Hello,

We sell construction toys online and want a new set: a humanoid robot that a child of six or more bolts together from loose metal pieces, then poses by hand. It has no motor. It stands 170 mm tall on feet that roll, with a shield, a forearm gun, a shoulder cannon and some bright colour. The neck, shoulders, elbows, hips, knees and ankles should move. We expect to sell 50,000 sets a year at a middling price, so cost matters, but it must not feel flimsy.

It has to join our other sets. They use 4 mm open holes at 10 mm pitch, M3 screws, a cross-head driver and a 5.5 mm spanner.

The finished figure should weigh no more than 300 g. With its arms out to the sides it must stand unaided on a display ledge 75 mm deep. Joints must hold a pose, yet a child who forgets to loosen one should still be able to turn it. The most it may take is 0.1 N·m at the neck, 0.2 N·m at each shoulder and elbow movement and 0.25 N·m at any leg joint. Nothing should bend before the joint gives.

Sets travel by parcel as loose pieces. Most of our returns are for bent pieces, chipped colour or something missing from the bag, so please keep to 35 different items at most, fasteners included. It will be used indoors and must pass the EN 71 toy safety tests.

The maker is a metal toy works with a small plastics room. It can pay for 25 forming tools at most, and it has no staff for joining or fitting pieces before packing.

Regards,
Product manager, construction toys

---

**What must slip, and what must not bend**

The loads come from a child's hands. An arm of 25 g with its weight 40 mm from the shoulder asks only 0.01 N·m. The whole figure, at 250 g and leaning 20 mm off the knees, asks 0.05 N·m of the pair. The design case is a joint forced while tight, at 0.1, 0.2 or 0.25 N·m.

The customer already supplies M3 screws, a driver and a spanner, so each pivot is a screw through punched holes. The shank is the bearing and the nut's clamp is the brake. Snap or ball joints would need extra moulds and would not take the other sets' pieces. A locking nut would keep its setting better, but it is stiff work for a six-year-old and adds an item to the bag. I use plain nuts and accept that they need retightening.

With two rubbing faces, a friction coefficient of 0.23 and a mean radius of 2.2 mm, 100 N of clamp gives 0.1 N·m and 250 N gives 0.25 N·m. Pivot holes are 3.3 mm, which leaves 0.3 mm of play on the screw. A screw head or nut covers all but five of them. The other open holes are 4 mm, and an M3 screw passes both.

**Sheet and grid**

Strips and brackets are 9.6 mm wide, so neighbours on the 10 mm grid lie side by side with a 0.4 mm seam. They are stainless steel 430, because tumbled edges then need no plating. Plated mild steel would add a step, and aluminium of this thickness would bend too easily.

The thickness is 0.76 mm. Adding up the pieces gives about 144 g of sheet, 90 g of fasteners and 10 g of plastic. That is 244 g, say 245 g, against my first allowance of 215 g. Strips and brackets of 1.2 mm would add about 70 g and break the 300 g limit. Only the shield, the shin plates and the cannon's bracket get 1.2 mm. Each plate stands free on one screw, and the shield is also the arm's handle. In 0.76 mm the cannon's bracket would bend well before the shoulder gives. The chest plate is 0.91 mm.

**Legs on wheels**

A single strip per shin would leave the roller axles overhanging. I use two seven-hole strips, 13.5 mm apart face to face, with three 15 mm rollers between five-hole foot strips. The axles are 20 mm apart. Rollers must turn while the ankle clamps, so the ankle screw grips the inner foot strip and inner shin strip between two nuts. The clamp passes only through steel, and each roller keeps about 0.3 mm of end play.

The hips sit further in than the knees: the thigh's outer face moves out 6.4 mm from one to the other. A straight thigh would need nearly three more stand-off nuts on the knee stud. Two identical obtuse brackets with a 16° bend make the step instead, overlapped by two holes and screwed twice. The thigh also takes up what the grid cannot. Ankle 7.5, shin 50, thigh 40.3, torso 39.4, neck and head 32.8 add up to 170 mm.

The pelvis joins the inner shin strips on studs, and the thighs stand on the outer ones. Shins, pelvis, thighs and torso therefore form a closed ring. It makes both legs bend together when the figure crouches. From upright, the shins can also part, one forward and one back, for a short stride.

Each hip disc rides on a four-hole strip behind the pelvis. To turn both pelvis pivots at 0.25 N·m, a push at the disc, 30 mm back, must reach 17 N. It acts 16 mm to one side and twists the strip by 0.27 N·m. Counting only the 5.6 mm of steel beside a 4 mm hole, one strip would see 250 MPa of shear, against a yield near 150 MPa. A three-hole strip doubles it and halves that. A five-hole carrier would put the figure at 77.5 mm deep, over the ledge.

**Torso, arms and head**

Four identical U bands cross the front between two five-hole rails, and two wider bands straddle the top and bottom ones behind. The lowest rail screw clamps rail, band and thigh together as the hip. The band's web stops the thigh about 30° forward.

Each arm has a U bracket at either end of two three-hole strips, with short screws on both sides. Inside the 11 mm gap the screw tips stay 2 mm apart. A single through-bolt would pinch the bracket's flanges together. The shoulder screw passes through a moulded sleeve to hold the arm off the rail.

The neck turns on one upright screw in a bridge bracket between the front and back bands. It is one of the weak spots. Both hips let go at 0.5 N·m, which is 6.9 N at the crown. That puts 175 N·mm into the bridge, and its longer side takes about three quarters. At the 3.3 mm hole the section is 6.3 × 0.76²/6 = 0.61 mm³, so the stress is about 220 MPa, against 260 MPa for 430 sheet.

**Twenty-two tools**

At 50,000 sets, coil-fed dies pay for themselves. They pierce, blank and, where needed, bend each piece in one pass, and tumbling then removes the burrs. There are five strip dies, ten bracket dies and two plate dies. The shield and shin plates share a die and differ only in paint. No piece is handed, so none needs a left and a right tool.

The trim is ABS, coloured through so that a chip does not show. It takes five moulds: twelve impressions for spacers and for sleeves, four for rollers, discs and the cannon cap. Outer walls have 1° of draft. One sleeve mould serves green and yellow. The cap is tapped M3 after moulding and so acts as the cannon's nut.

Screws to ISO 7045 come in five lengths and nuts to ISO 4032 in one size. There are 72 screws and 92 nuts, many of the nuts used as stand-offs. There are no cables.

**Building and upkeep**

The child builds the pelvis, then the shins, thighs and skates. The torso is built apart and set on the thighs, then the head and arms follow. Studs are fixed while they are still in the open. The neck screw is reached through the open crown, and the shoulder nuts from inside the chest with the spanner. Last, the skates are levelled on a table and the joints tightened from the ankles up.

**Check against the email**

- Height: met, 170 mm.
- Moving joints: met, though the ring ties the hips and knees of the two legs together.
- Price: not costed. Whether the figure feels flimsy is to be tested.
- Depth with arms out: met, 67.5 mm from toe roller to hip disc.
- Mass: met, about 245 g.
- Different items: met, 30. The bought parts named below fill the five that are left and make it 35: one washer for every pivot, and collars in four lengths, for one, two and three sheets and for the shoulder with its sleeve. A driver and a spanner in this bag would make it 37, so you must tell me whether they are to be packed; if so, two items have to go.
- Forming tools: met, 22. Nothing is joined before packing.
- Other sets: met for M3 and for the 10 mm pitch of the strips and painted plates. A plate with holes 13 mm apart would take a strip of the other sets on one screw only. The 4 mm hole is missed at five free places, which are 3.3 mm but still take the screws. The pivot holes must be pierced at 4 mm, to be filled by the collars below.
- Standing unaided: to be tested. With the arms out I estimate the centre of mass 91 mm up and 5 mm behind the ankles, which leaves 15 mm to the rear axle. Bending the knees alone will tip the figure, so ankles and hips must be posed with them. The rollers run free, so it can also roll off a ledge that slopes. Each roller needs enough drag on its axle to turn only when pushed; the slope that this holds is to be tested.
- Holding a pose: to be tested. The margin is wide when tight, though only twofold at the knees with the 50 N washers, and play loosens plain nuts.
- Turning torque: missed with an ordinary spanner. The limits hold only up to about 250 N of clamp at a leg joint, which is 0.15 N·m on the nut, about 200 N at the shoulder swing, and 100 N at the neck and on each screw of the elbow and the shoulder lift. A spanner can exceed that, and a leaflet that says "snug" will not stop it. Each pivot needs a spring washer and a steel collar that stops the nut, so that the spring sets the clamp. One washer of about 50 N must serve them all, which gives 0.05 N·m at the neck and 0.1 N·m at the pair of knees, twice what the leaning figure asks; the shoulder sleeve's 3.2 mm bore must be widened to pass its collar. The other sizes have to be worked out. With the hips still taken at their full limit, the wider hole brings the neck bridge to 0.75 × 175 / (5.6 × 0.76²/6), about 243 MPa against 260 MPa. The model below does not yet have the washers, the collars, the 4 mm pivot holes, the wider sleeve bore, the drag on the rollers or the thicker cannon bracket of the next point, and all of them hold up its release.
- Nothing bends first: missed at the cannon. The shoulder gives at 19.6 N up or down on the cannon's tip, 10.2 mm ahead of the pivot. The bracket's bend is 18.1 mm from the tip, so it sees about 355 N·mm. In 0.76 mm sheet that would be about 384 MPa, and the bracket would yield first. In its 1.2 mm sheet, 355 / (9.6 × 1.2²/6) gives about 154 MPa against 260 MPa, for under 1 g more. But the upright leg carries the same moment to its 4 mm hole, where 355 / (5.6 × 1.2²/6) is about 264 MPa. The bracket must go to 1.5 mm sheet, which brings that to about 170 MPa and is not in the model yet. The twist in the 0.76 mm shoulder flange under it has to be worked out too. The rest is to be tested: the neck bridge and the disc brackets have little margin, and an overtight joint uses it up. Single strips also bend easily across their thickness: their sideways loads must be worked out before release, and any strip that would yield first must be doubled.
- Parcel damage and EN 71: to be tested. The painted plates are the pieces most likely to chip, so they must be wrapped apart from the loose steel. Missing pieces: not shown; with 164 fasteners to a set, packing needs a count check.

design.py (build123d, millimetres) builds the pieces and their assembly, and ends with product, the parts list, where each made piece names the folder of its shop programs. Its other words: bodies: what moves as one, the first standing still; joints: a tree, each at 0 in the pose drawn; stops: copies that meet at the end of a range; loops: pins that close a linkage; rolls: how it runs on the floor; order: each copy with the way it comes from, and how far; show: about six seconds of the product at work; along: threaded on before the wire is fixed; yearly: how many are made in a year; spec: the ratings, loads, sizes and flows of such a product; drives: what moves each axis.

FILE: design.py
"""Bolted construction-kit robot, 170 high: perforated stainless strips and brackets, painted plates, M3 screws and nuts, moulded trim.

It faces -y, and its left is +x. It has no motor: every axis is a screw and a plain nut, eased to pose the limb and tightened to clamp it.
"""
from collections import defaultdict
from math import acos, atan2, cos, degrees, radians, sin, tan

from build123d import *


# The kit's system
HEIGHT = 170
PITCH = 10
HOLE = 4
FIT = 3.3  # a hole that turns on its screw or keys a piece on it; it lies under the head or nut
WIDTH = 9.6  # of every strip and bracket
T = 0.76  # all strips and brackets but the cannon's
ANGLE_T = 1.2  # the cannon's angle bracket: thinner sheet bends before the shoulder gives
ARMOUR_T = 1.2  # shield and shin plates: they stand free on one screw, and the shield is its arm's handle
CHEST_T = 0.91  # the belly bands lie behind this plate
BEND_R = 0.8

# Fasteners, all M3: one nut, ISO 4032, and pan-head screws, ISO 7045, in five lengths
THREAD = 3
HEAD_D, HEAD_H, HEAD_SIDE, HEAD_TOP_D = 5.6, 2.4, 1.1, 3.2
RECESS_D, RECESS_W, RECESS_DEPTH = 3, 0.7, 1.6
NUT_FLATS, NUT_H = 5.5, 2.4
THREAD_CHAMFER = 0.35

# Flat strips: their holes, alike from either end
STRIP_2 = (HOLE, HOLE)
STRIP_3 = (FIT, HOLE, FIT)
STRIP_4 = (FIT, HOLE, HOLE, FIT)
STRIP_5 = (FIT, HOLE, FIT, HOLE, FIT)
STRIP_7 = (FIT, *[HOLE] * 5, FIT)

# U brackets: outside width, first flange hole from the web's outer face, the holes of a flange, the holes of the web
BAND = (45, 9.5, [FIT, HOLE], [HOLE] * 3)  # its web stops the thighs' forward swing
BACK_BAND = (BAND[0] + 2 * T, BAND[1], [HOLE] * 2, [HOLE] * 3)  # straddles a band
BRIDGE_BRACKET = (2 * (BAND[1] + PITCH - T), 7.5, [HOLE], [FIT, HOLE, FIT])  # carries the neck from chest to back
FACE_BRACKET = (30, 6.5, [HOLE], [HOLE] * 3)
NECK_BRACKET = (FACE_BRACKET[0] - 2 * T, 10.5, [HOLE], [FIT])  # nests in a face bracket
PELVIS_BRACKET = (23, 9, [FIT], [HOLE])
ARM_BRACKET = (12.5, 5, [HOLE, FIT], [FIT])
SMALL_BRACKET = (13.5, 9, [HOLE], [HOLE])
ANGLE_LEG = 8.5  # angle bracket: each hole from the other leg's outer face

# Chest plate
CHEST_SPAN, CHEST_ROW, CHEST_R = 26, 11, 6.5

# Armour plate: the shield and both shin plates, curved over a flat land
ARMOUR_HALF = 19.3  # from the middle hole to each end, along the sheet
ARMOUR_TOP_W, ARMOUR_TIP_W = 27.8, 9.2  # of the blank before its corners are rounded
ARMOUR_TOP_R, ARMOUR_TIP_R = 6, 6
ARMOUR_LAND, ARMOUR_CURVE_R = 5, 26
ARMOUR_TIP_AT = 13  # from the middle hole to the centre of the rounded tip
ARMOUR_TAPER = atan2(ARMOUR_TOP_W - ARMOUR_TIP_W, 4 * ARMOUR_HALF)

# Mouldings
DRAFT = 1
ROOT_R, RIB_R, SEAT_R = 0.5, 0.35, 0.15  # inside corners
BORE = 3.2  # at its narrow end; bores have half the draft
SPACER_D, SPACER_L, SPACER_EDGE_R = 8, 5, 0.4
SEAT_D, SEAT_DEPTH = 6, 1  # the dish in a spacer that takes a screw's head
SLEEVE_D, SLEEVE_L = 7.5, 5  # flat at both ends, to bear a clamp
ROLLER_D, ROLLER_SKIRT_D, ROLLER_W, ROLLER_WALL = 15, 14.4, 9.2, 1.2  # it runs on a bead at its closed side
ROLLER_BEAD_W, ROLLER_EDGE_R = 2.6, 1.8
ROLLER_DISH_D, ROLLER_DISH_DEPTH = 7.4, 0.9  # takes a nut at toe and heel; at the ankle the face round it meets the leg strip
ROLLER_HUB_D, ROLLER_HUB_OUT = 5.4, 1.6  # its end passes between a spanner's jaws, and leaves them 4 beside the skirt
DISC_D, DISC_H, DISC_RIM_H, DISC_WALL, DISC_EDGE_R = 20, 5, 2.8, 1.4, 0.7
DISC_HUB_D, DISC_SEAT_D, DISC_SEAT_DEPTH, DISC_RIBS, DISC_RIB_W = 12, 6.2, 0.8, 4, 0.8
DISC_HUB_WALL, DISC_BOSS_D = 1, 6  # the hub is cored round a boss that bears the screw's clamp
DISC_PANEL_D, DISC_EYE_D, DISC_PANEL_DEPTH = DISC_D - 2 * DISC_WALL, 8.4, 0.4  # the face is sunk between its rim and the eye round the screw
CAP_D, CAP_H, CAP_RIM_H, CAP_DOME_H, CAP_SKIRT_D, CAP_WALL = 13.5, 7.5, 1.6, 1.4, 12.8, 1.4
CAP_HUB_D, CAP_HUB_OUT, CAP_PILOT_D, CAP_THREAD_L = 6, 1, 2.5, 7

# Pose
TORSO_SLANT = 10  # the front rails run down and forward
FLANK_SLOPE = 30
THIGH_SLANT = 16
LEFT_ARM = (28, -26, 0)  # shoulder swing, shoulder lift, elbow
RIGHT_ARM = (85, 30, 70)

# The most that a hand must give to turn a pivot that is left tight, in N m; it takes 100 to 250 N of clamp on each screw.
SLIP_TORQUES = {"neck": 0.1, **{f"{side} {joint}": 0.2 for side in ("left", "right") for joint in ("shoulder swing", "shoulder lift", "elbow")},
                **{joint: 0.25 for joint in ("left hip", "right hip", "left knee", "left pelvis pivot", "right pelvis pivot", "left ankle", "right ankle")}}

# Levels, from the floor up and from the crown down
RAIL = 4 * PITCH  # the torso's rails are five-hole strips
ANKLE_Z = ROLLER_D / 2
SHIN_PLATE_Z = ANKLE_Z + 3 * PITCH
KNEE_Z = ANKLE_Z + 5 * PITCH
PELVIS_Z = ANKLE_Z + 6 * PITCH
EYE_Z = HEIGHT - WIDTH / 2
NECK_Z = EYE_Z - PITCH - NECK_BRACKET[1]
SHOULDER_Z = NECK_Z - BRIDGE_BRACKET[1]
HIP_Z = SHOULDER_Z - RAIL * cos(radians(TORSO_SLANT))

# Depths
CHEST_Y = -18  # the shoulder band's face
SHOULDER_Y = CHEST_Y + BAND[1]
LEG_Y = SHOULDER_Y - RAIL * sin(radians(TORSO_SLANT))
BRIDGE_Y = SHOULDER_Y + PITCH  # the middle of the shoulders' depth
NECK_Y = SHOULDER_Y

RAIL_X = BAND[0] / 2 + T  # outer face of the front rails
SHOULDER_X = RAIL_X + SLEEVE_L
LEG_IN_X = PELVIS_BRACKET[0] / 2 + 2 * NUT_H + T  # the two leg strips' faces toward each other
LEG_OUT_X = LEG_IN_X + SMALL_BRACKET[0]
LEG_X = (LEG_IN_X + LEG_OUT_X) / 2
HIP_X = BAND[0] / 2 - T  # outer faces of the thigh's upper and lower bracket
KNEE_X = LEG_OUT_X - NUT_H

# Obtuse bracket: two of them reach from hip to knee, and their slant legs overlap by two holes. First holes from the corner, in mid sheet
THIGH_RUN = (KNEE_X - HIP_X - T * cos(radians(THIGH_SLANT))) / sin(radians(THIGH_SLANT))
OBTUSE_SLANT_LEG = (THIGH_RUN - PITCH) / 2
OBTUSE_PLUMB_LEG = (HIP_Z - KNEE_Z - THIGH_RUN * cos(radians(THIGH_SLANT)) + T * sin(radians(THIGH_SLANT))) / 2


# ---------------------------------------------------------------- steel pieces
def row(count):
    """Places of so many holes on the pitch, centred on 0."""
    return [(k - (count - 1) / 2) * PITCH for k in range(count)]


def flat_strip(holes):
    """Along x from its first hole."""
    span = (len(holes) - 1) * PITCH
    with BuildPart() as strip:
        with BuildSketch():
            with Locations((span / 2, 0)):
                SlotCenterToCenter(span, WIDTH)
            for k, hole in enumerate(holes):
                with Locations((k * PITCH, 0)):
                    Circle(hole / 2, mode=Mode.SUBTRACT)
        extrude(amount=T)
    return strip.part


def make_strip_2():
    return flat_strip(STRIP_2)


def make_strip_3():
    return flat_strip(STRIP_3)


def make_strip_4():
    return flat_strip(STRIP_4)


def make_strip_5():
    return flat_strip(STRIP_5)


def make_strip_7():
    return flat_strip(STRIP_7)


def u_bracket(width, first, flange_holes, web_holes):
    """The web lies on z = 0 along x, and both flanges stand up."""
    last = first + (len(flange_holes) - 1) * PITCH
    height = last + WIDTH / 2
    with BuildPart() as bracket:
        with BuildSketch(Plane.XZ):
            with Locations((0, height)):
                RectangleRounded(width, 2 * height, BEND_R + T)
                RectangleRounded(width - 2 * T, 2 * (height - T), BEND_R, mode=Mode.SUBTRACT)
        extrude(amount=WIDTH / 2, both=True)
        with BuildSketch(Plane.YZ):
            SlotCenterToCenter(2 * last, WIDTH, rotation=90)
            for k, hole in enumerate(flange_holes):
                with Locations((0, first + k * PITCH)):
                    Circle(hole / 2, mode=Mode.SUBTRACT)
        extrude(amount=width, both=True, mode=Mode.INTERSECT)
        for x, hole in zip(row(len(web_holes)), web_holes):
            with Locations((x, 0, T)):
                Hole(hole / 2, T)
    return bracket.part


def make_band():
    return u_bracket(*BAND)


def make_back_band():
    return u_bracket(*BACK_BAND)


def make_bridge_bracket():
    return u_bracket(*BRIDGE_BRACKET)


def make_face_bracket():
    return u_bracket(*FACE_BRACKET)


def make_neck_bracket():
    return u_bracket(*NECK_BRACKET)


def make_pelvis_bracket():
    return u_bracket(*PELVIS_BRACKET)


def make_arm_bracket():
    return u_bracket(*ARM_BRACKET)


def make_small_bracket():
    return u_bracket(*SMALL_BRACKET)


def bent_strip(flat_leg, raised_leg, angle, hole, raised_holes, sheet=T):
    """One hole, which is the origin, then a bend and so many holes more. Legs are measured in mid sheet, from the corner to the nearest hole."""
    setback = (BEND_R + sheet / 2) * tan(radians(angle / 2))
    hinge = Axis((flat_leg - setback, 0, sheet + BEND_R), (0, -1, 0))
    raised_reach = raised_leg - setback + (raised_holes - 1) * PITCH
    raised = Pos(hinge.position) * Rot(0, -angle, 0) * Pos(raised_reach, 0, -sheet - BEND_R)
    with BuildPart() as bracket:
        for plane, reach, holes in ((Plane.XY, flat_leg - setback, 1), (Plane(raised * Rot(0, 0, 180)), raised_reach, raised_holes)):
            with BuildSketch(plane):
                Rectangle(reach, WIDTH, align=(Align.MIN, Align.CENTER))
                Circle(WIDTH / 2)
                with Locations([(k * PITCH, 0) for k in range(holes)]):
                    Circle(hole / 2, mode=Mode.SUBTRACT)
            extrude(amount=sheet)
        with BuildSketch(Plane.YZ.offset(flat_leg - setback)):
            Rectangle(WIDTH, sheet, align=(Align.CENTER, Align.MIN))
        revolve(axis=hinge, revolution_arc=angle)
    return bracket.part


ANGLE = (ANGLE_LEG - ANGLE_T / 2, ANGLE_LEG - ANGLE_T / 2, 90, HOLE, 1, ANGLE_T)
OBTUSE = (OBTUSE_PLUMB_LEG, OBTUSE_SLANT_LEG, THIGH_SLANT, FIT, 2)


def make_angle_bracket():
    return bent_strip(*ANGLE)


def make_obtuse_bracket():
    return bent_strip(*OBTUSE)


CHEST_HOLES = [(0, 0), (0, PITCH), *[(x, 2 * PITCH) for x in row(3)]]
CHEST_CORNERS = [(0, 0), (CHEST_SPAN / 2, 2 * CHEST_ROW), (-CHEST_SPAN / 2, 2 * CHEST_ROW)]


def make_chest_plate():
    """A rounded triangle that stands on its point; the origin is its lowest hole."""
    with BuildPart() as plate:
        with BuildSketch():
            Polygon(*CHEST_CORNERS, align=None)
            offset(amount=CHEST_R)
            with Locations(CHEST_HOLES):
                Circle(HOLE / 2, mode=Mode.SUBTRACT)
        extrude(amount=CHEST_T)
    return plate.part


def on_armour(along):
    """The armour plate's hollow side so far from its middle hole, with z square to the sheet."""
    way = 1 if along > 0 else -1
    turn = degrees((abs(along) - ARMOUR_LAND) / (ARMOUR_CURVE_R + ARMOUR_T / 2))
    return Pos(way * ARMOUR_LAND, 0, ARMOUR_T + ARMOUR_CURVE_R) * Rot(0, -way * turn, 0) * Pos(0, 0, -ARMOUR_CURVE_R)


def make_armour_plate():
    """Wide end toward +x; both ends curve up, away from the face that shows."""
    sweep = degrees((ARMOUR_HALF - ARMOUR_LAND) / (ARMOUR_CURVE_R + ARMOUR_T / 2))
    reach = on_armour(ARMOUR_HALF).position.X + ARMOUR_T
    with BuildPart() as plate:
        Box(2 * ARMOUR_LAND, 2 * ARMOUR_TOP_W, ARMOUR_T, align=(Align.CENTER, Align.CENTER, Align.MIN))
        for way in (1, -1):
            with BuildSketch(Plane.YZ.offset(way * ARMOUR_LAND)):
                Rectangle(2 * ARMOUR_TOP_W, ARMOUR_T, align=(Align.CENTER, Align.MIN))
            revolve(axis=Axis((way * ARMOUR_LAND, 0, ARMOUR_T + ARMOUR_CURVE_R), (0, -way, 0)), revolution_arc=sweep)
        with BuildSketch():
            Polygon((reach, -ARMOUR_TOP_W / 2), (reach, ARMOUR_TOP_W / 2), (-reach, ARMOUR_TIP_W / 2), (-reach, -ARMOUR_TIP_W / 2), align=None)
        extrude(amount=ARMOUR_HALF, mode=Mode.INTERSECT)
        corners = plate.edges().filter_by(lambda edge: edge.length < 2 * ARMOUR_T).sort_by(Axis.X)
        fillet(corners[-2:], ARMOUR_TOP_R)
        with BuildSketch(Plane(on_armour(-ARMOUR_TIP_AT))):
            with Locations((-ARMOUR_TIP_R * sin(ARMOUR_TAPER), 0)):
                Rectangle(2 * ARMOUR_TIP_R, ARMOUR_TOP_W, align=(Align.MAX, Align.CENTER))
            Circle(ARMOUR_TIP_R, mode=Mode.SUBTRACT)
        extrude(amount=3 * ARMOUR_T, both=True, mode=Mode.SUBTRACT)
        with Locations(on_armour(-PITCH), Pos(0, 0, ARMOUR_T), on_armour(PITCH)):
            Hole(HOLE / 2, 3 * ARMOUR_T)
    return plate.part


# ---------------------------------------------------------------- mouldings, each about z
def lean(depth):
    return depth * tan(radians(DRAFT))


def corner(sketch, r, z):
    return sketch.vertices().sort_by_distance((r, z, 0))[0]


def make_spacer():
    """Dished on top for a screw's head."""
    r, seat = SPACER_D / 2, SPACER_L - SEAT_DEPTH
    with BuildPart() as spacer:
        with BuildSketch(Plane.XZ) as section:
            Polygon(((BORE + lean(seat)) / 2, 0), (r, 0), (r - lean(SPACER_L), SPACER_L), (SEAT_D / 2 + lean(SEAT_DEPTH), SPACER_L),
                    (SEAT_D / 2, seat), (BORE / 2, seat), align=None)
            fillet(corner(section, r, SPACER_L), SPACER_EDGE_R)
            fillet(corner(section, SEAT_D / 2, seat), SEAT_R)
        revolve(axis=Axis.Z)
    return spacer.part


def make_sleeve():
    r = SLEEVE_D / 2
    with BuildPart() as sleeve:
        with BuildSketch(Plane.XZ) as section:
            Polygon(((BORE + lean(SLEEVE_L)) / 2, 0), (r, 0), (r - lean(SLEEVE_L), SLEEVE_L), (BORE / 2, SLEEVE_L), align=None)
            fillet(corner(section, r, SLEEVE_L), SPACER_EDGE_R)
        revolve(axis=Axis.Z)
    return sleeve.part


def make_roller():
    """A cup, open at z = 0, where its hub stands out; the closed side has a bead and a dished middle."""
    r, skirt, hub, dish = ROLLER_D / 2, ROLLER_SKIRT_D / 2, ROLLER_HUB_D / 2, ROLLER_DISH_D / 2
    bead, seat = ROLLER_W - ROLLER_BEAD_W, ROLLER_W - ROLLER_DISH_DEPTH
    hub_root, skirt_root = (hub + lean(seat), seat - ROLLER_WALL), (skirt - ROLLER_WALL - lean(ROLLER_W), seat - ROLLER_WALL + ROOT_R)
    with BuildPart() as roller:
        with BuildSketch(Plane.XZ) as section:
            Polygon(((BORE + lean(seat + ROLLER_HUB_OUT)) / 2, -ROLLER_HUB_OUT), (hub, -ROLLER_HUB_OUT), hub_root, skirt_root,
                    (skirt - ROLLER_WALL, 0), (skirt - lean(bead), 0), (skirt, bead), (r, bead), (r - lean(ROLLER_BEAD_W), ROLLER_W),
                    (dish + lean(ROLLER_DISH_DEPTH), ROLLER_W), (dish, seat), (BORE / 2, seat), align=None)
            fillet(corner(section, r, ROLLER_W), ROLLER_EDGE_R)
            fillet([corner(section, *hub_root), corner(section, *skirt_root)], ROOT_R)
            fillet([corner(section, dish, seat), corner(section, skirt, bead)], SEAT_R)
        revolve(axis=Axis.Z)
    return roller.part


def make_hip_disc():
    """The hub stands on z = 0; the face has a sunk ring, and the back is hollow, with ribs from hub to rim."""
    r, hub, boss, eye = DISC_D / 2, DISC_HUB_D / 2, DISC_BOSS_D / 2, DISC_EYE_D / 2
    rim, panel, seat = DISC_H - DISC_RIM_H, DISC_H - DISC_PANEL_DEPTH, DISC_H - DISC_SEAT_DEPTH
    floor, core = panel - DISC_WALL, hub - DISC_HUB_WALL
    with BuildPart() as disc:
        with BuildSketch(Plane.XZ) as section:
            Polygon(((BORE + lean(seat)) / 2, 0), (boss - lean(floor), 0), (boss, floor), (core, floor), (core + lean(floor), 0),
                    (hub - lean(floor), 0), (hub, floor), (r - DISC_WALL - lean(floor - rim), floor), (r - DISC_WALL, rim), (r, rim), (r - lean(DISC_RIM_H), DISC_H),
                    (DISC_PANEL_D / 2, DISC_H), (DISC_PANEL_D / 2 - DISC_PANEL_DEPTH, panel), (eye + DISC_PANEL_DEPTH, panel), (eye, DISC_H),
                    (DISC_SEAT_D / 2 + lean(DISC_SEAT_DEPTH), DISC_H), (DISC_SEAT_D / 2, seat), (BORE / 2, seat), align=None)
            fillet(corner(section, r, DISC_H), DISC_EDGE_R)
            fillet([corner(section, root, floor) for root in (boss, core, hub, r - DISC_WALL)], ROOT_R)
            fillet(corner(section, DISC_SEAT_D / 2, seat), SEAT_R)
        revolve(axis=Axis.Z)
        with BuildSketch(Plane.XY.offset(floor)):
            with PolarLocations((r + hub - DISC_WALL) / 2, DISC_RIBS, start_angle=45):
                Rectangle(r - hub - DISC_WALL / 2, DISC_RIB_W)
        extrude(amount=rim - floor, taper=DRAFT)
        fillet(disc.edges().filter_by(GeomType.LINE).filter_by_position(Axis.Z, floor - SEAT_R, floor + SEAT_R).filter_by(lambda edge: edge.length > DISC_WALL), RIB_R)
    return disc.part


def make_cannon_cap():
    """A domed knob on a skirt; its hub stands on z = 0 and is tapped M3."""
    r, hub, skirt = CAP_D / 2, CAP_HUB_D / 2, CAP_SKIRT_D / 2
    brow = CAP_H - CAP_DOME_H
    rim, floor = brow - CAP_RIM_H, brow - CAP_WALL / 2  # the hollow rises from floor at the skirt to brow at the hub
    with BuildPart() as cap:
        with BuildSketch(Plane.XZ) as section:
            with BuildLine():
                Polyline((CAP_PILOT_D / 2, CAP_H), (CAP_PILOT_D / 2, CAP_THREAD_L), (THREAD / 2, CAP_THREAD_L), (THREAD / 2, 0), (hub - lean(brow), 0),
                         (hub, brow), (skirt - CAP_WALL - lean(floor), floor), (skirt - CAP_WALL, CAP_HUB_OUT), (skirt - lean(rim), CAP_HUB_OUT),
                         (skirt, rim), (r, rim), (r - lean(CAP_RIM_H), brow))
                TangentArc((CAP_PILOT_D / 2, CAP_H), (r - lean(CAP_RIM_H), brow), tangent=(1, 0))
            make_face()
            fillet(corner(section, r, brow), CAP_RIM_H)
            fillet([corner(section, hub, brow), corner(section, skirt - CAP_WALL, floor)], ROOT_R)
            fillet(corner(section, skirt, rim), SEAT_R)
        revolve(axis=Axis.Z)
    return cap.part


# ---------------------------------------------------------------- bought fasteners
def make_screw(length):
    """ISO 7045 pan head with a cross recess."""
    r = THREAD / 2
    with BuildPart() as screw:
        with BuildSketch(Plane.XZ):
            with BuildLine():
                Polyline((HEAD_TOP_D / 2, HEAD_H), (0, HEAD_H), (0, -length), (r - THREAD_CHAMFER, -length), (r, THREAD_CHAMFER - length),
                         (r, 0), (HEAD_D / 2, 0), (HEAD_D / 2, HEAD_SIDE))
                RadiusArc((HEAD_TOP_D / 2, HEAD_H), (HEAD_D / 2, HEAD_SIDE), HEAD_H)
            make_face()
        revolve(axis=Axis.Z)
        for plane in (Plane.XZ, Plane.YZ):
            with BuildSketch(plane):
                Polygon((-RECESS_D / 2, HEAD_H), (-RECESS_W / 2, HEAD_H - RECESS_DEPTH), (RECESS_W / 2, HEAD_H - RECESS_DEPTH), (RECESS_D / 2, HEAD_H), align=None)
            extrude(amount=RECESS_W / 2, both=True, mode=Mode.SUBTRACT)
    return screw.part


def make_nut():
    """ISO 4032."""
    r = NUT_FLATS / 2
    with BuildPart() as nut:
        with BuildSketch():
            RegularPolygon(r, 6, major_radius=False)
        extrude(amount=NUT_H)
        with BuildSketch(Plane.XZ):
            Polygon((THREAD / 2, 0), (r, 0), (r + 2 * THREAD_CHAMFER, 1.6 * THREAD_CHAMFER), (r + 2 * THREAD_CHAMFER, NUT_H - 1.6 * THREAD_CHAMFER),
                    (r, NUT_H), (THREAD / 2, NUT_H), align=None)
        revolve(axis=Axis.Z, mode=Mode.INTERSECT)
    return nut.part


# ---------------------------------------------------------------- building it, in the builder's order
X, Y, Z = Vector(1, 0, 0), Vector(0, 1, 0), Vector(0, 0, 1)
SIDES = {"left": 1, "right": -1}
CLEAR = 40  # a move of this length takes a piece out of reach of the others
places = defaultdict(list)  # piece: the places of its copies
bodies = defaultdict(list, {"left foot": []})  # body: its copies
steps = [[]]  # the order of assembly, and the sub-assemblies that are open
pivots = {}  # joint: the seat of its screw, and the two copies that rub
rollers = {}  # roller: its place, and its foot


def frame(origin, x_dir, z_dir):
    return Location(Plane(origin, x_dir=x_dir, z_dir=z_dir))


def way(place, direction=Z):
    """A direction of that place, in the robot's frame."""
    return (place * Pos(direction)).position - place.position


def listed(vector):
    return [round(v, 6) for v in vector]


def fit(name, moves):
    """The next step of the order; moves lead from the place outward."""
    step = {"put": [name]}
    if len(moves) == 1:
        step.update({"from": listed(moves[0].normalized()), "travel": round(moves[0].length)})
    elif moves:
        step["path"] = [listed(move) for move in moves]
    steps[-1].append(step)


def put(piece, body, place, *moves):
    places[piece].append(place)
    name = f"{piece}-{len(places[piece])}"
    bodies[body].append(name)
    fit(name, moves)
    return name


def begin():
    steps.append([])


def end(group, *moves):
    """Closes a sub-assembly and fits it."""
    inner = steps.pop()
    steps[-1].append({"group": group, "steps": inner})
    fit("@" + group, moves)


def screw(body, seat, length=6, *moves):
    """seat: where the head bears, with z out of the work."""
    return put(f"Screw M3x{length}", body, seat, *(moves or [way(seat) * CLEAR]))


def nut(body, seat, grip, *moves):
    """A nut whose bearing face lies grip under the screw's seat."""
    return put("Nut", body, seat * Pos(0, 0, -grip) * Rot(180, 0, 0), *(moves or [way(seat) * -CLEAR]))


def bolt(body, seat, grip, length=6, nut_from=None):
    """A screw and its nut. In a narrow place the nut is held in from the side, and the screw driven into it."""
    if nut_from is None:
        screw(body, seat, length, way(seat) * (length + 2))
        nut(body, seat, grip, way(seat) * (grip - length - 1))
    else:
        nut(body, seat, grip, nut_from * CLEAR)
        screw(body, seat, length, way(seat) * (length + 2))


def side_seat(s, x, y, z):
    """A seat whose screw points toward the robot's middle."""
    return frame((s * x, y, z), Y, s * X)


def side_strip(s, x, y, z, along):
    """A strip that lies outward from x, with its first hole at y, z."""
    return frame((s * x, y, z), along, s * X)


def build_pelvis():
    """A bridge between the legs, with a red disc carried behind each."""
    half, top = PELVIS_BRACKET[0] / 2, PELVIS_Z + PELVIS_BRACKET[1]
    front = put("Pelvis bracket", "pelvis", frame((0, LEG_Y, top), X, -Z))
    put("Strip 2", "pelvis", frame((0, LEG_Y, top - T), Y, -Z), -Z * CLEAR)  # ties the two brackets
    put("Pelvis bracket", "pelvis", frame((0, LEG_Y + PITCH, top), X, -Z), Z * CLEAR)
    for y in (LEG_Y, LEG_Y + PITCH):
        bolt("pelvis", frame((0, y, top), X, Z), 2 * T)
    for side, s in SIDES.items():
        disc_y, inner = LEG_Y + 3 * PITCH, half - T
        outer = inner + SMALL_BRACKET[0]
        begin()
        put("Strip 4", "pelvis", side_strip(s, inner - T, LEG_Y, PELVIS_Z, Y))
        put("Strip 3", "pelvis", side_strip(s, inner - 2 * T, LEG_Y + PITCH, PELVIS_Z, Y), -s * X * CLEAR)  # doubles the span that a push on the disc twists
        put("Small bracket", "pelvis", frame((s * (inner + outer) / 2, disc_y - SMALL_BRACKET[1], PELVIS_Z), X, Y), s * X * CLEAR)
        bolt("pelvis", side_seat(-s, 2 * T - inner, disc_y, PELVIS_Z), 3 * T, nut_from=Y)
        put("Hip disc", "pelvis", side_seat(s, outer, disc_y, PELVIS_Z), s * X * CLEAR)
        bolt("pelvis", side_seat(s, outer + DISC_H - DISC_SEAT_DEPTH, disc_y, PELVIS_Z), DISC_H - DISC_SEAT_DEPTH + T, 8, nut_from=Y)
        end(f"{side} hip disc", -Z * CLEAR)
        bolt("pelvis", side_seat(s, half, LEG_Y + PITCH, PELVIS_Z), 3 * T, nut_from=-Z)
    return front


def build_shin(side, pelvis):
    """The inner leg strip with the shin plate, hung in the pelvis on a stud. Gives the strip."""
    s, shin = SIDES[side], f"{side} shin"
    begin()
    strip = put("Strip 7", shin, side_strip(s, LEG_IN_X - T, LEG_Y, ANKLE_Z, Z))
    begin()  # the shin plate stands on a bracket, clear of the strips
    web_y = LEG_Y - SMALL_BRACKET[1]
    put("Small bracket", shin, frame((s * LEG_X, web_y, SHIN_PLATE_Z), X, Y))
    put("Shin plate", shin, frame((s * LEG_X, web_y - ARMOUR_T, SHIN_PLATE_Z), Z, Y), -Y * CLEAR)
    bolt(shin, frame((s * LEG_X, web_y + T, SHIN_PLATE_Z), Z, Y), T + ARMOUR_T)
    end(f"{side} shin plate", s * X * CLEAR)
    bolt(shin, side_seat(-s, T - LEG_IN_X, LEG_Y, SHIN_PLATE_Z), 2 * T, nut_from=Y)
    stud = side_seat(s, LEG_IN_X, LEG_Y, PELVIS_Z)  # two nuts fix the stud in the strip and stand it off the pelvis
    screw(shin, stud, 12)
    nut(shin, stud, T)
    rubbing = nut(shin, stud, T + NUT_H)
    end(f"{side} inner strip", s * X * CLEAR)
    nut(shin, stud, 3 * T + 2 * NUT_H, -s * X * 6, -Y * CLEAR)
    pivots[f"{side} pelvis pivot"] = (stud, pelvis, rubbing)
    return strip


def build_thigh(side):
    """Two obtuse brackets, made one link by two screws through both, on a stud in the outer leg strip. Gives the upper bracket."""
    s, thigh, shin = SIDES[side], f"{side} thigh", f"{side} shin"
    knee = side_seat(s, LEG_OUT_X + T, LEG_Y, KNEE_Z)
    screw(shin, knee, 8)
    rubbing = nut(shin, knee, T)  # fixes the stud while it is still in the open, and stands the thigh's screws off the strip
    down = Vector(s * sin(radians(THIGH_SLANT)), 0, -cos(radians(THIGH_SLANT)))
    out = Vector(s * cos(radians(THIGH_SLANT)), 0, sin(radians(THIGH_SLANT)))
    first = Vector(s * (HIP_X - T / 2), LEG_Y, HIP_Z - OBTUSE_PLUMB_LEG) + down * OBTUSE_SLANT_LEG + out * T / 2
    begin()
    upper = put("Obtuse bracket", thigh, frame((s * (HIP_X - T), LEG_Y, HIP_Z), -Z, s * X))
    lower = put("Obtuse bracket", thigh, frame((s * KNEE_X, LEG_Y, KNEE_Z), Z, -s * X), out * CLEAR)
    for k in range(2):
        bolt(thigh, frame(first + down * k * PITCH + out * T, Y, out), 2 * T)
    end(f"{side} thigh link", -s * X * CLEAR)
    nut(shin, knee, 2 * T + NUT_H)
    pivots[f"{side} knee"] = (knee, lower, rubbing)
    return upper


def build_leg(side, pelvis):
    """Thigh, outer strips and three like rollers are pushed onto the shin, and the inner foot strip closes the skate. Gives the thigh's upper bracket."""
    s, foot, shin = SIDES[side], f"{side} foot", f"{side} shin"
    inner_leg = build_shin(side, pelvis)
    inward = -s * X * CLEAR
    span = SMALL_BRACKET[0] + 4 * T
    begin()
    put("Strip 7", shin, side_strip(s, LEG_OUT_X, LEG_Y, ANKLE_Z, Z))
    thigh = build_thigh(side)
    put("Strip 5", foot, side_strip(s, LEG_OUT_X + T, LEG_Y - 2 * PITCH, ANKLE_Z, Y), -inward)
    axles = {name: side_seat(s, LEG_OUT_X + 2 * T, LEG_Y + k * 2 * PITCH, ANKLE_Z) for name, k in (("toe", -1), ("ankle", 0), ("heel", 1))}
    for name, seat in axles.items():
        # The inner strips are clamped between two nuts, so no roller bears a clamp, and each has 0.3 of end play. The middle pair is the ankle's
        strips = 2 * T if name == "ankle" else T
        near, far = strips, span - strips - NUT_H
        screw(foot, seat, 20)
        if name != "ankle":
            nut(foot, seat, T)
            near += NUT_H - ROLLER_DISH_DEPTH
        roller, place = f"{side} {name} roller", seat * Pos(0, 0, (ROLLER_HUB_OUT - ROLLER_W - near - far) / 2)
        put("Roller", roller, place, inward)
        rollers[roller] = (place, foot)
        nut(foot, seat, far)
    end(f"{side} outer leg", -inward)
    bolt(shin, side_seat(s, LEG_OUT_X + T, LEG_Y, SHIN_PLATE_Z), 2 * T, nut_from=Y)
    inner_foot = put("Strip 5", foot, side_strip(s, LEG_IN_X - 2 * T, LEG_Y - 2 * PITCH, ANKLE_Z, Y), -s * X * 7, Y * 2 * CLEAR)
    for seat in axles.values():
        nut(foot, seat, span, -s * X * 6, Z * 10, Y * 2 * CLEAR)
    pivots[f"{side} ankle"] = (axles["ankle"], inner_foot, inner_leg)
    return thigh


def rail_hole(k):
    """y and z of a front rail's hole, counted from the shoulder down."""
    return SHOULDER_Y - k * PITCH * sin(radians(TORSO_SLANT)), SHOULDER_Z - k * PITCH * cos(radians(TORSO_SLANT))


def build_torso(thighs):
    """Four bands in front and two behind, on four rails; it is set on the legs at the hips. Gives the bridge under the neck."""
    half = BAND[0] / 2
    # Each back rail runs from the shoulder to the lower back band, which hangs a little to meet it
    top, joint = Vector(0, BRIDGE_Y, SHOULDER_Z), Vector(0, LEG_Y + PITCH, HIP_Z)
    rise = radians(90 - TORSO_SLANT) - acos(PITCH / (2 * RAIL))
    back = Vector(0, cos(rise), sin(rise))
    low = joint + back * PITCH
    begin()
    put("Band", "torso", frame((0, CHEST_Y, SHOULDER_Z), X, Y))
    bridge = put("Bridge bracket", "torso", frame((0, BRIDGE_Y, SHOULDER_Z + BRIDGE_BRACKET[1]), Y, -Z), Y * CLEAR)
    bolt("torso", frame((0, CHEST_Y, SHOULDER_Z), X, -Y), 2 * T)
    nape = top + Y * (BACK_BAND[1] + PITCH)
    put("Back band", "torso", frame(nape, X, -Y), Y * CLEAR)
    bolt("torso", frame(nape, X, Y), 2 * T)
    for s in SIDES.values():
        put("Strip 5", "torso", side_strip(s, RAIL_X, top.Y, top.Z, low - top), s * X * CLEAR)
        bolt("torso", side_seat(s, RAIL_X + T, top.Y, top.Z), 3 * T)
    put("Back band", "torso", frame(low + back * BACK_BAND[1], X, -back), back * CLEAR)
    for s in SIDES.values():
        bolt("torso", side_seat(s, RAIL_X + T, low.Y, low.Z), 2 * T)
    put("Band", "torso", frame((0, LEG_Y - BAND[1], HIP_Z), X, Y), -Y * CLEAR)
    for s in SIDES.values():
        bolt("torso", side_seat(s, RAIL_X, joint.Y, joint.Z), 2 * T)
    for k in (3, 2):
        y, z = rail_hole(k)
        put("Band", "torso", frame((0, y - BAND[1], z), X, Y), -Y * CLEAR)

    chest = frame((0, LEG_Y - BAND[1] - NUT_H - CHEST_T, HIP_Z), X, -Y)
    begin()  # the chest plate stands on a nut
    put("Chest plate", "torso", chest * Pos(0, 0, -CHEST_T))
    screw("torso", chest, 8)
    nut("torso", chest, CHEST_T)
    end("chest", -Y * CLEAR)
    nut("torso", chest, CHEST_T + NUT_H + T, Y * 5, -Z * CLEAR)

    slope = Vector(0, -cos(radians(FLANK_SLOPE)), -sin(radians(FLANK_SLOPE)))
    for side, s in SIDES.items():
        put("Strip 5", "torso", side_strip(s, half, SHOULDER_Y, SHOULDER_Z, Vector(0, LEG_Y - SHOULDER_Y, HIP_Z - SHOULDER_Z)), s * X * CLEAR)
        bolt("torso", side_seat(s, RAIL_X, *rail_hole(3)), 2 * T)
        begin()  # the flank: five spacers on a strip that stands off the rail on its middle screw
        flank = side_strip(s, RAIL_X + 2 * NUT_H, *rail_hole(2), slope)
        put("Strip 5", "torso", flank * Pos(-2 * PITCH, 0, 0))
        grip = SPACER_L - SEAT_DEPTH + T
        for x in row(5):
            put("Green spacer", "torso", flank * Pos(x, 0, T), s * X * CLEAR)
            if x:
                bolt("torso", flank * Pos(x, 0, grip), grip, 8)
        middle = flank * Pos(0, 0, grip)
        screw("torso", middle, 16)
        for k in range(2):  # two nuts lift the flank's other screws clear of the back rail
            nut("torso", middle, grip + k * NUT_H)
        end(f"{side} flank", s * X * CLEAR)
        nut("torso", middle, grip + 2 * NUT_H + 2 * T, -s * X * 6)
    end("trunk", Z * CLEAR)

    for side, s in SIDES.items():
        hip = side_seat(s, RAIL_X, LEG_Y, HIP_Z)
        screw("torso", hip)
        rubbing = nut("torso", hip, 3 * T, -s * X * 6, -Z * 10, -Y * CLEAR)
        pivots[f"{side} hip"] = (hip, thighs[side], rubbing)
    return bridge


def build_arm(side, swing, lift, bend):
    """Each frame has z along the limb and x along its pivots."""
    s, half = SIDES[side], ARM_BRACKET[0] / 2
    shoulder, upper_arm, forearm = f"{side} shoulder", f"{side} upper arm", f"{side} forearm"
    reach = ARM_BRACKET[1] + PITCH
    root = frame((s * SHOULDER_X, SHOULDER_Y, SHOULDER_Z), (0, cos(radians(swing)), sin(radians(swing))), s * X)
    upper = root * Pos(0, 0, reach) * Rot(lift, 0, 0)
    elbow = upper * Pos(0, 0, 2 * PITCH) * Rot(bend, 0, 0)
    hand = elbow * Pos(0, 0, reach)

    sleeve = put("Green sleeve", "torso", root * Pos(0, 0, -SLEEVE_L), s * X * CLEAR)
    yoke = put("Arm bracket", shoulder, root, s * X * CLEAR)
    seat = root * Pos(0, 0, T)
    screw(shoulder, seat, 12)
    nut(shoulder, seat, 3 * T + SLEEVE_L, -s * X * 7, -Z * 15, Y * CLEAR)  # set with a spanner alone: its head's grip holds the screw
    pivots[f"{side} shoulder swing"] = (seat, yoke, sleeve)
    if side == "right":
        build_cannon(root * Pos(half, 0, ARM_BRACKET[1]) * Rot(0, 90, 0) * Rot(0, 0, 90))

    begin()
    fork = put("Arm bracket", forearm, hand * Rot(180, 0, 0))
    if side == "left":
        seat = hand * Pos(0, 0, -T) * Rot(180, 0, 0)
        screw(forearm, seat, 16)
        for k in range(2):
            put("Yellow sleeve", forearm, hand * Pos(0, 0, k * SLEEVE_L), way(hand) * CLEAR)
        nut(forearm, seat, T + 2 * SLEEVE_L)
    else:
        put("Shield", forearm, hand * Pos(0, 0, ARMOUR_T) * Rot(180, 0, 0), way(hand) * CLEAR)
        bolt(forearm, hand * Pos(0, 0, ARMOUR_T), ARMOUR_T + T)
    faces = [Rot(0, 90, 0), Rot(0, -90, 0)]
    for face in faces:
        seat = elbow * face * Pos(0, 0, half + T)
        strip = put("Strip 3", upper_arm, frame((upper * face * Pos(0, 0, half)).position, way(upper), way(seat)), way(seat) * 2, -way(hand) * CLEAR)
        bolt(forearm, seat, 2 * T, nut_from=-way(hand))
    pivots[f"{side} elbow"] = (seat, strip, fork)
    end(f"{side} arm", way(upper) * CLEAR)
    for face in faces:
        seat = upper * face * Pos(0, 0, half + T)
        bolt(shoulder, seat, 2 * T, nut_from=way(root, -Y if side == "left" else Y))
    pivots[f"{side} shoulder lift"] = (seat, strip, yoke)


def build_cannon(base):
    """base: on the shoulder bracket's upper flange, with x to the rear."""
    body = "right shoulder"
    put("Angle bracket", body, base, way(base) * CLEAR)
    bolt(body, base * Pos(0, 0, ANGLE_T), ANGLE_T + T, nut_from=-Y)
    seat = base * Pos(ANGLE_LEG, 0, ANGLE_LEG) * Rot(0, 90, 0)
    screw(body, seat, 16, way(seat) * 20)
    for k in range(2):
        put("Yellow sleeve", body, seat * Pos(0, 0, -ANGLE_T - (k + 1) * SLEEVE_L), way(seat) * -CLEAR)
    put("Cannon cap", body, seat * Pos(0, 0, -ANGLE_T - 2 * SLEEVE_L) * Rot(180, 0, 0), way(seat) * -CLEAR)


def build_head(bridge):
    """Two face brackets between two short strips, on a neck bracket that turns on one upright screw."""
    half, face_y = FACE_BRACKET[0] / 2, NECK_Y - FACE_BRACKET[1]
    bracket = put("Neck bracket", "head", Pos(0, NECK_Y, NECK_Z), Z * CLEAR)
    seat = Pos(0, NECK_Y, NECK_Z + T)  # the neck's screw, which a driver reaches through the open crown
    nut("head", seat, 2 * T, Y * 10, -Z * 15, Y * CLEAR)
    screw("head", seat)
    pivots["neck"] = (seat, bracket, bridge)
    put("Face bracket", "head", frame((0, face_y, EYE_Z - PITCH), X, Y), -Y * CLEAR)
    begin()
    put("Face bracket", "head", frame((0, face_y, EYE_Z), X, Y))
    for x in row(3)[::2]:
        eye = frame((x, face_y, EYE_Z), Z, -Y)
        put("Green spacer", "head", eye, -Y * CLEAR)
        bolt("head", eye * Pos(0, 0, SPACER_L - SEAT_DEPTH), SPACER_L - SEAT_DEPTH + T, 8)
    for s in SIDES.values():  # an ear's screw is put in from inside, and its nut is tightened from outside
        put("Strip 2", "head", side_strip(s, half, NECK_Y, EYE_Z, -Z), s * X * CLEAR)
        ear = frame((s * (half - T), NECK_Y, EYE_Z), Z, -s * X)
        screw("head", ear, 6, Y * 0.4, -s * X * 7, Y * CLEAR)
        nut("head", ear, 2 * T)
    end("brow", Z * CLEAR)
    for s in SIDES.values():
        bolt("head", side_seat(s, half + T, NECK_Y, EYE_Z - PITCH), 3 * T, nut_from=Y)


pelvis_bracket = build_pelvis()
build_head(build_torso({side: build_leg(side, pelvis_bracket) for side in SIDES}))
build_arm("left", *LEFT_ARM)
build_arm("right", *RIGHT_ARM)


def copies(piece, shape):
    return [place * shape for place in places[piece]]


def stainless(folder, finish="stainless steel"):
    return {"folder": folder, "material": "stainless steel 430", "finish": finish}


def bought(standard):
    return {"bought": standard, "material": "steel", "finish": "nickel"}


def plastic(folder, colour):
    return {"folder": folder, "material": "ABS", "finish": f"{colour} plastic"}


# Where each pivot's travel ends, and what meets there. The neck and the left shoulder turn all round
ENDS = {
    "left ankle": {-66: ["Strip 7-1", "Nut-22"], 39: ["Shin plate-1", "Roller-1"]},
    "right ankle": {-39: ["Roller-4", "Shin plate-2"], 66: ["Nut-40", "Strip 7-3"]},
    "left pelvis pivot": {-64: ["Small bracket-1", "Strip 7-1"], 42: None},  # at 42 it meets the back rails, but only with knees and hips at 0: no stop is listed
    "right pelvis pivot": {-42: None, 64: ["Small bracket-2", "Strip 7-3"]},
    "left knee": {-44: ["Obtuse bracket-1", "Small bracket-1"], 49: ["Obtuse bracket-2", "Shin plate-1"]},
    "left hip": {-39: ["Nut-51", "Obtuse bracket-1"], 30: ["Band-2", "Obtuse bracket-1"]},
    "right hip": {-30: ["Band-2", "Obtuse bracket-3"], 39: ["Nut-52", "Obtuse bracket-3"]},
    "left shoulder lift": {-105: ["Yellow sleeve-2", "Screw M3x8-15"], 126: ["Strip 3-3", "Screw M3x8-6"]},
    "left elbow": {-157: ["Arm bracket-2", "Arm bracket-1"], 157: ["Arm bracket-2", "Arm bracket-1"]},
    "right shoulder swing": {-66: ["Screw M3x16-4", "Green spacer-6"], 128: ["Cannon cap-1", "Strip 5-10"]},
    "right shoulder lift": {-123: ["Strip 3-5", "Angle bracket-1"], 76: ["Strip 3-5", "Angle bracket-1"]},
    "right elbow": {-198: ["Shield-1", "Strip 3-5"], 59: ["Shield-1", "Strip 3-5"]},
}


def hinge(name, on, moves, **more):
    seat, *rubbing = pivots[name]
    axis = way(seat)
    axis = axis if max(axis, key=abs) > 0 else -axis
    joint = {"name": name, "type": "hinge", "on": on, "moves": moves, "at": listed(seat.position), "axis": listed(axis), "holds_by": rubbing, **more}
    return {**joint, "range": list(ENDS[name])} if name in ENDS else joint


def roller_hinge(name):
    seat, foot = rollers[name]
    return {"name": name, "type": "hinge", "on": foot, "moves": name, "at": listed(seat.position), "axis": [1, 0, 0]}


def crouch(depth):
    """Both legs bend alike, with the feet flat and the weight over them."""
    ankle, knee, hip = 12 * depth, -30 * depth, 18 * depth
    return {"left ankle": ankle, "right ankle": -ankle, "left pelvis pivot": -ankle, "right pelvis pivot": ankle, "left knee": knee, "left hip": hip, "right hip": -hip}


if __name__ == "__main__":
    armour_plate, sleeve = make_armour_plate(), make_sleeve()
    assembly = Compound(children=[
        *copies("Strip 2", make_strip_2()),  # Strip 2
        *copies("Strip 3", make_strip_3()),  # Strip 3
        *copies("Strip 4", make_strip_4()),  # Strip 4
        *copies("Strip 5", make_strip_5()),  # Strip 5
        *copies("Strip 7", make_strip_7()),  # Strip 7
        *copies("Band", make_band()),  # Band
        *copies("Back band", make_back_band()),  # Back band
        *copies("Bridge bracket", make_bridge_bracket()),  # Bridge bracket
        *copies("Face bracket", make_face_bracket()),  # Face bracket
        *copies("Neck bracket", make_neck_bracket()),  # Neck bracket
        *copies("Pelvis bracket", make_pelvis_bracket()),  # Pelvis bracket
        *copies("Arm bracket", make_arm_bracket()),  # Arm bracket
        *copies("Small bracket", make_small_bracket()),  # Small bracket
        *copies("Angle bracket", make_angle_bracket()),  # Angle bracket
        *copies("Obtuse bracket", make_obtuse_bracket()),  # Obtuse bracket
        *copies("Chest plate", make_chest_plate()),  # Chest plate
        *copies("Shield", armour_plate),  # Shield
        *copies("Shin plate", armour_plate),  # Shin plate
        *copies("Green spacer", make_spacer()),  # Green spacer
        *copies("Green sleeve", sleeve),  # Green sleeve
        *copies("Yellow sleeve", sleeve),  # Yellow sleeve
        *copies("Roller", make_roller()),  # Roller
        *copies("Hip disc", make_hip_disc()),  # Hip disc
        *copies("Cannon cap", make_cannon_cap()),  # Cannon cap
        *copies("Screw M3x6", make_screw(6)),  # Screw M3x6
        *copies("Screw M3x8", make_screw(8)),  # Screw M3x8
        *copies("Screw M3x12", make_screw(12)),  # Screw M3x12
        *copies("Screw M3x16", make_screw(16)),  # Screw M3x16
        *copies("Screw M3x20", make_screw(20)),  # Screw M3x20
        *copies("Nut", make_nut()),  # Nut
    ])

product = {
    "name": "Metal construction-kit robot",
    "yearly": 50000,
    "pieces": {
        **{name: stainless(name.lower().replace(" ", "_")) for name in places if name.startswith("Strip") or name.lower().endswith(("band", "bracket"))},
        "Chest plate": stainless("chest_plate", "#3cb814 paint"),
        "Shield": stainless("armour_plate", "#e8161c paint"),
        "Shin plate": stainless("armour_plate", "#25262b paint"),
        "Green spacer": plastic("spacer", "#46b422"),
        "Green sleeve": plastic("sleeve", "#46b422"),
        "Yellow sleeve": plastic("sleeve", "#f5e012"),
        "Roller": plastic("roller", "#0f56b8"),
        "Hip disc": plastic("hip_disc", "#dc1418"),
        "Cannon cap": {**plastic("cannon_cap", "#dc1418"), "threads": [{"male": False, "d": THREAD, "pitch": 0.5, "from": [0, 0, 0], "to": [0, 0, CAP_THREAD_L]}]},
        **{name: bought("ISO7045 " + name.split()[1]) for name in places if name.startswith("Screw")},
        "Nut": bought("ISO4032 M3"),
    },
    "bodies": dict(bodies),
    "joints": [
        hinge("left ankle", "left foot", "left shin", lifted=True),
        hinge("left pelvis pivot", "left shin", "pelvis"),
        hinge("right pelvis pivot", "pelvis", "right shin"),
        hinge("right ankle", "right shin", "right foot", lifted=True),
        hinge("left knee", "left shin", "left thigh"),
        hinge("left hip", "left thigh", "torso"),
        hinge("right hip", "torso", "right thigh"),
        hinge("neck", "torso", "head"),
        hinge("left shoulder swing", "torso", "left shoulder"),
        hinge("left shoulder lift", "left shoulder", "left upper arm"),
        hinge("left elbow", "left upper arm", "left forearm"),
        hinge("right shoulder swing", "torso", "right shoulder"),
        hinge("right shoulder lift", "right shoulder", "right upper arm"),
        hinge("right elbow", "right upper arm", "right forearm"),
        *[roller_hinge(name) for name in rollers],
    ],
    "stops": [{"joint": joint, "at": angle, "between": pair} for joint, ends in ENDS.items() for angle, pair in ends.items() if pair],
    # The right knee closes the ring. It has the left one's clamp, range and stops, and is listed as a plain pin
    "loops": [{"between": ["right thigh", "right shin"], "at": listed(pivots["right knee"][0].position), "axis": [1, 0, 0]}],
    "drives": [],  # no motor, cell, cable or board: every axis is posed by hand
    "order": steps[0],
    "rolls": {"along": [0, -1, 0], "wheels": [[name, bodies[name][0]] for name in rollers]},
    "show": [
        {"move": {"neck": 45, "left shoulder swing": 65, "left shoulder lift": -45, "left elbow": -15}, "seconds": 1.2},
        {"move": {**crouch(1), "right shoulder swing": -25, "right shoulder lift": 45, "right elbow": -55, "neck": -30}, "seconds": 1.3},
        {"move": {"roll": 50, "neck": 0}, "seconds": 1.2},
        {"move": {**crouch(-0.6), "right shoulder swing": -45, "right shoulder lift": -30, "right elbow": -70, "left shoulder swing": -25,
                  "left shoulder lift": -35, "left elbow": -30}, "seconds": 1.5},
        {"move": {**crouch(0), **{f"{side} {joint}": 0 for side in SIDES for joint in ("shoulder swing", "shoulder lift", "elbow")}, "roll": 0}, "seconds": 1.3},
    ],
    "spec": {
        "size": [None, None, HEIGHT],  # 105 wide with both arms drawn in; the skates are 55 long, and the hip discs stand 12.5 behind them
        "grams": 245,
        "loads": [{"joint": joint, "newton_metres": torque} for joint, torque in SLIP_TORQUES.items()],
    },
}
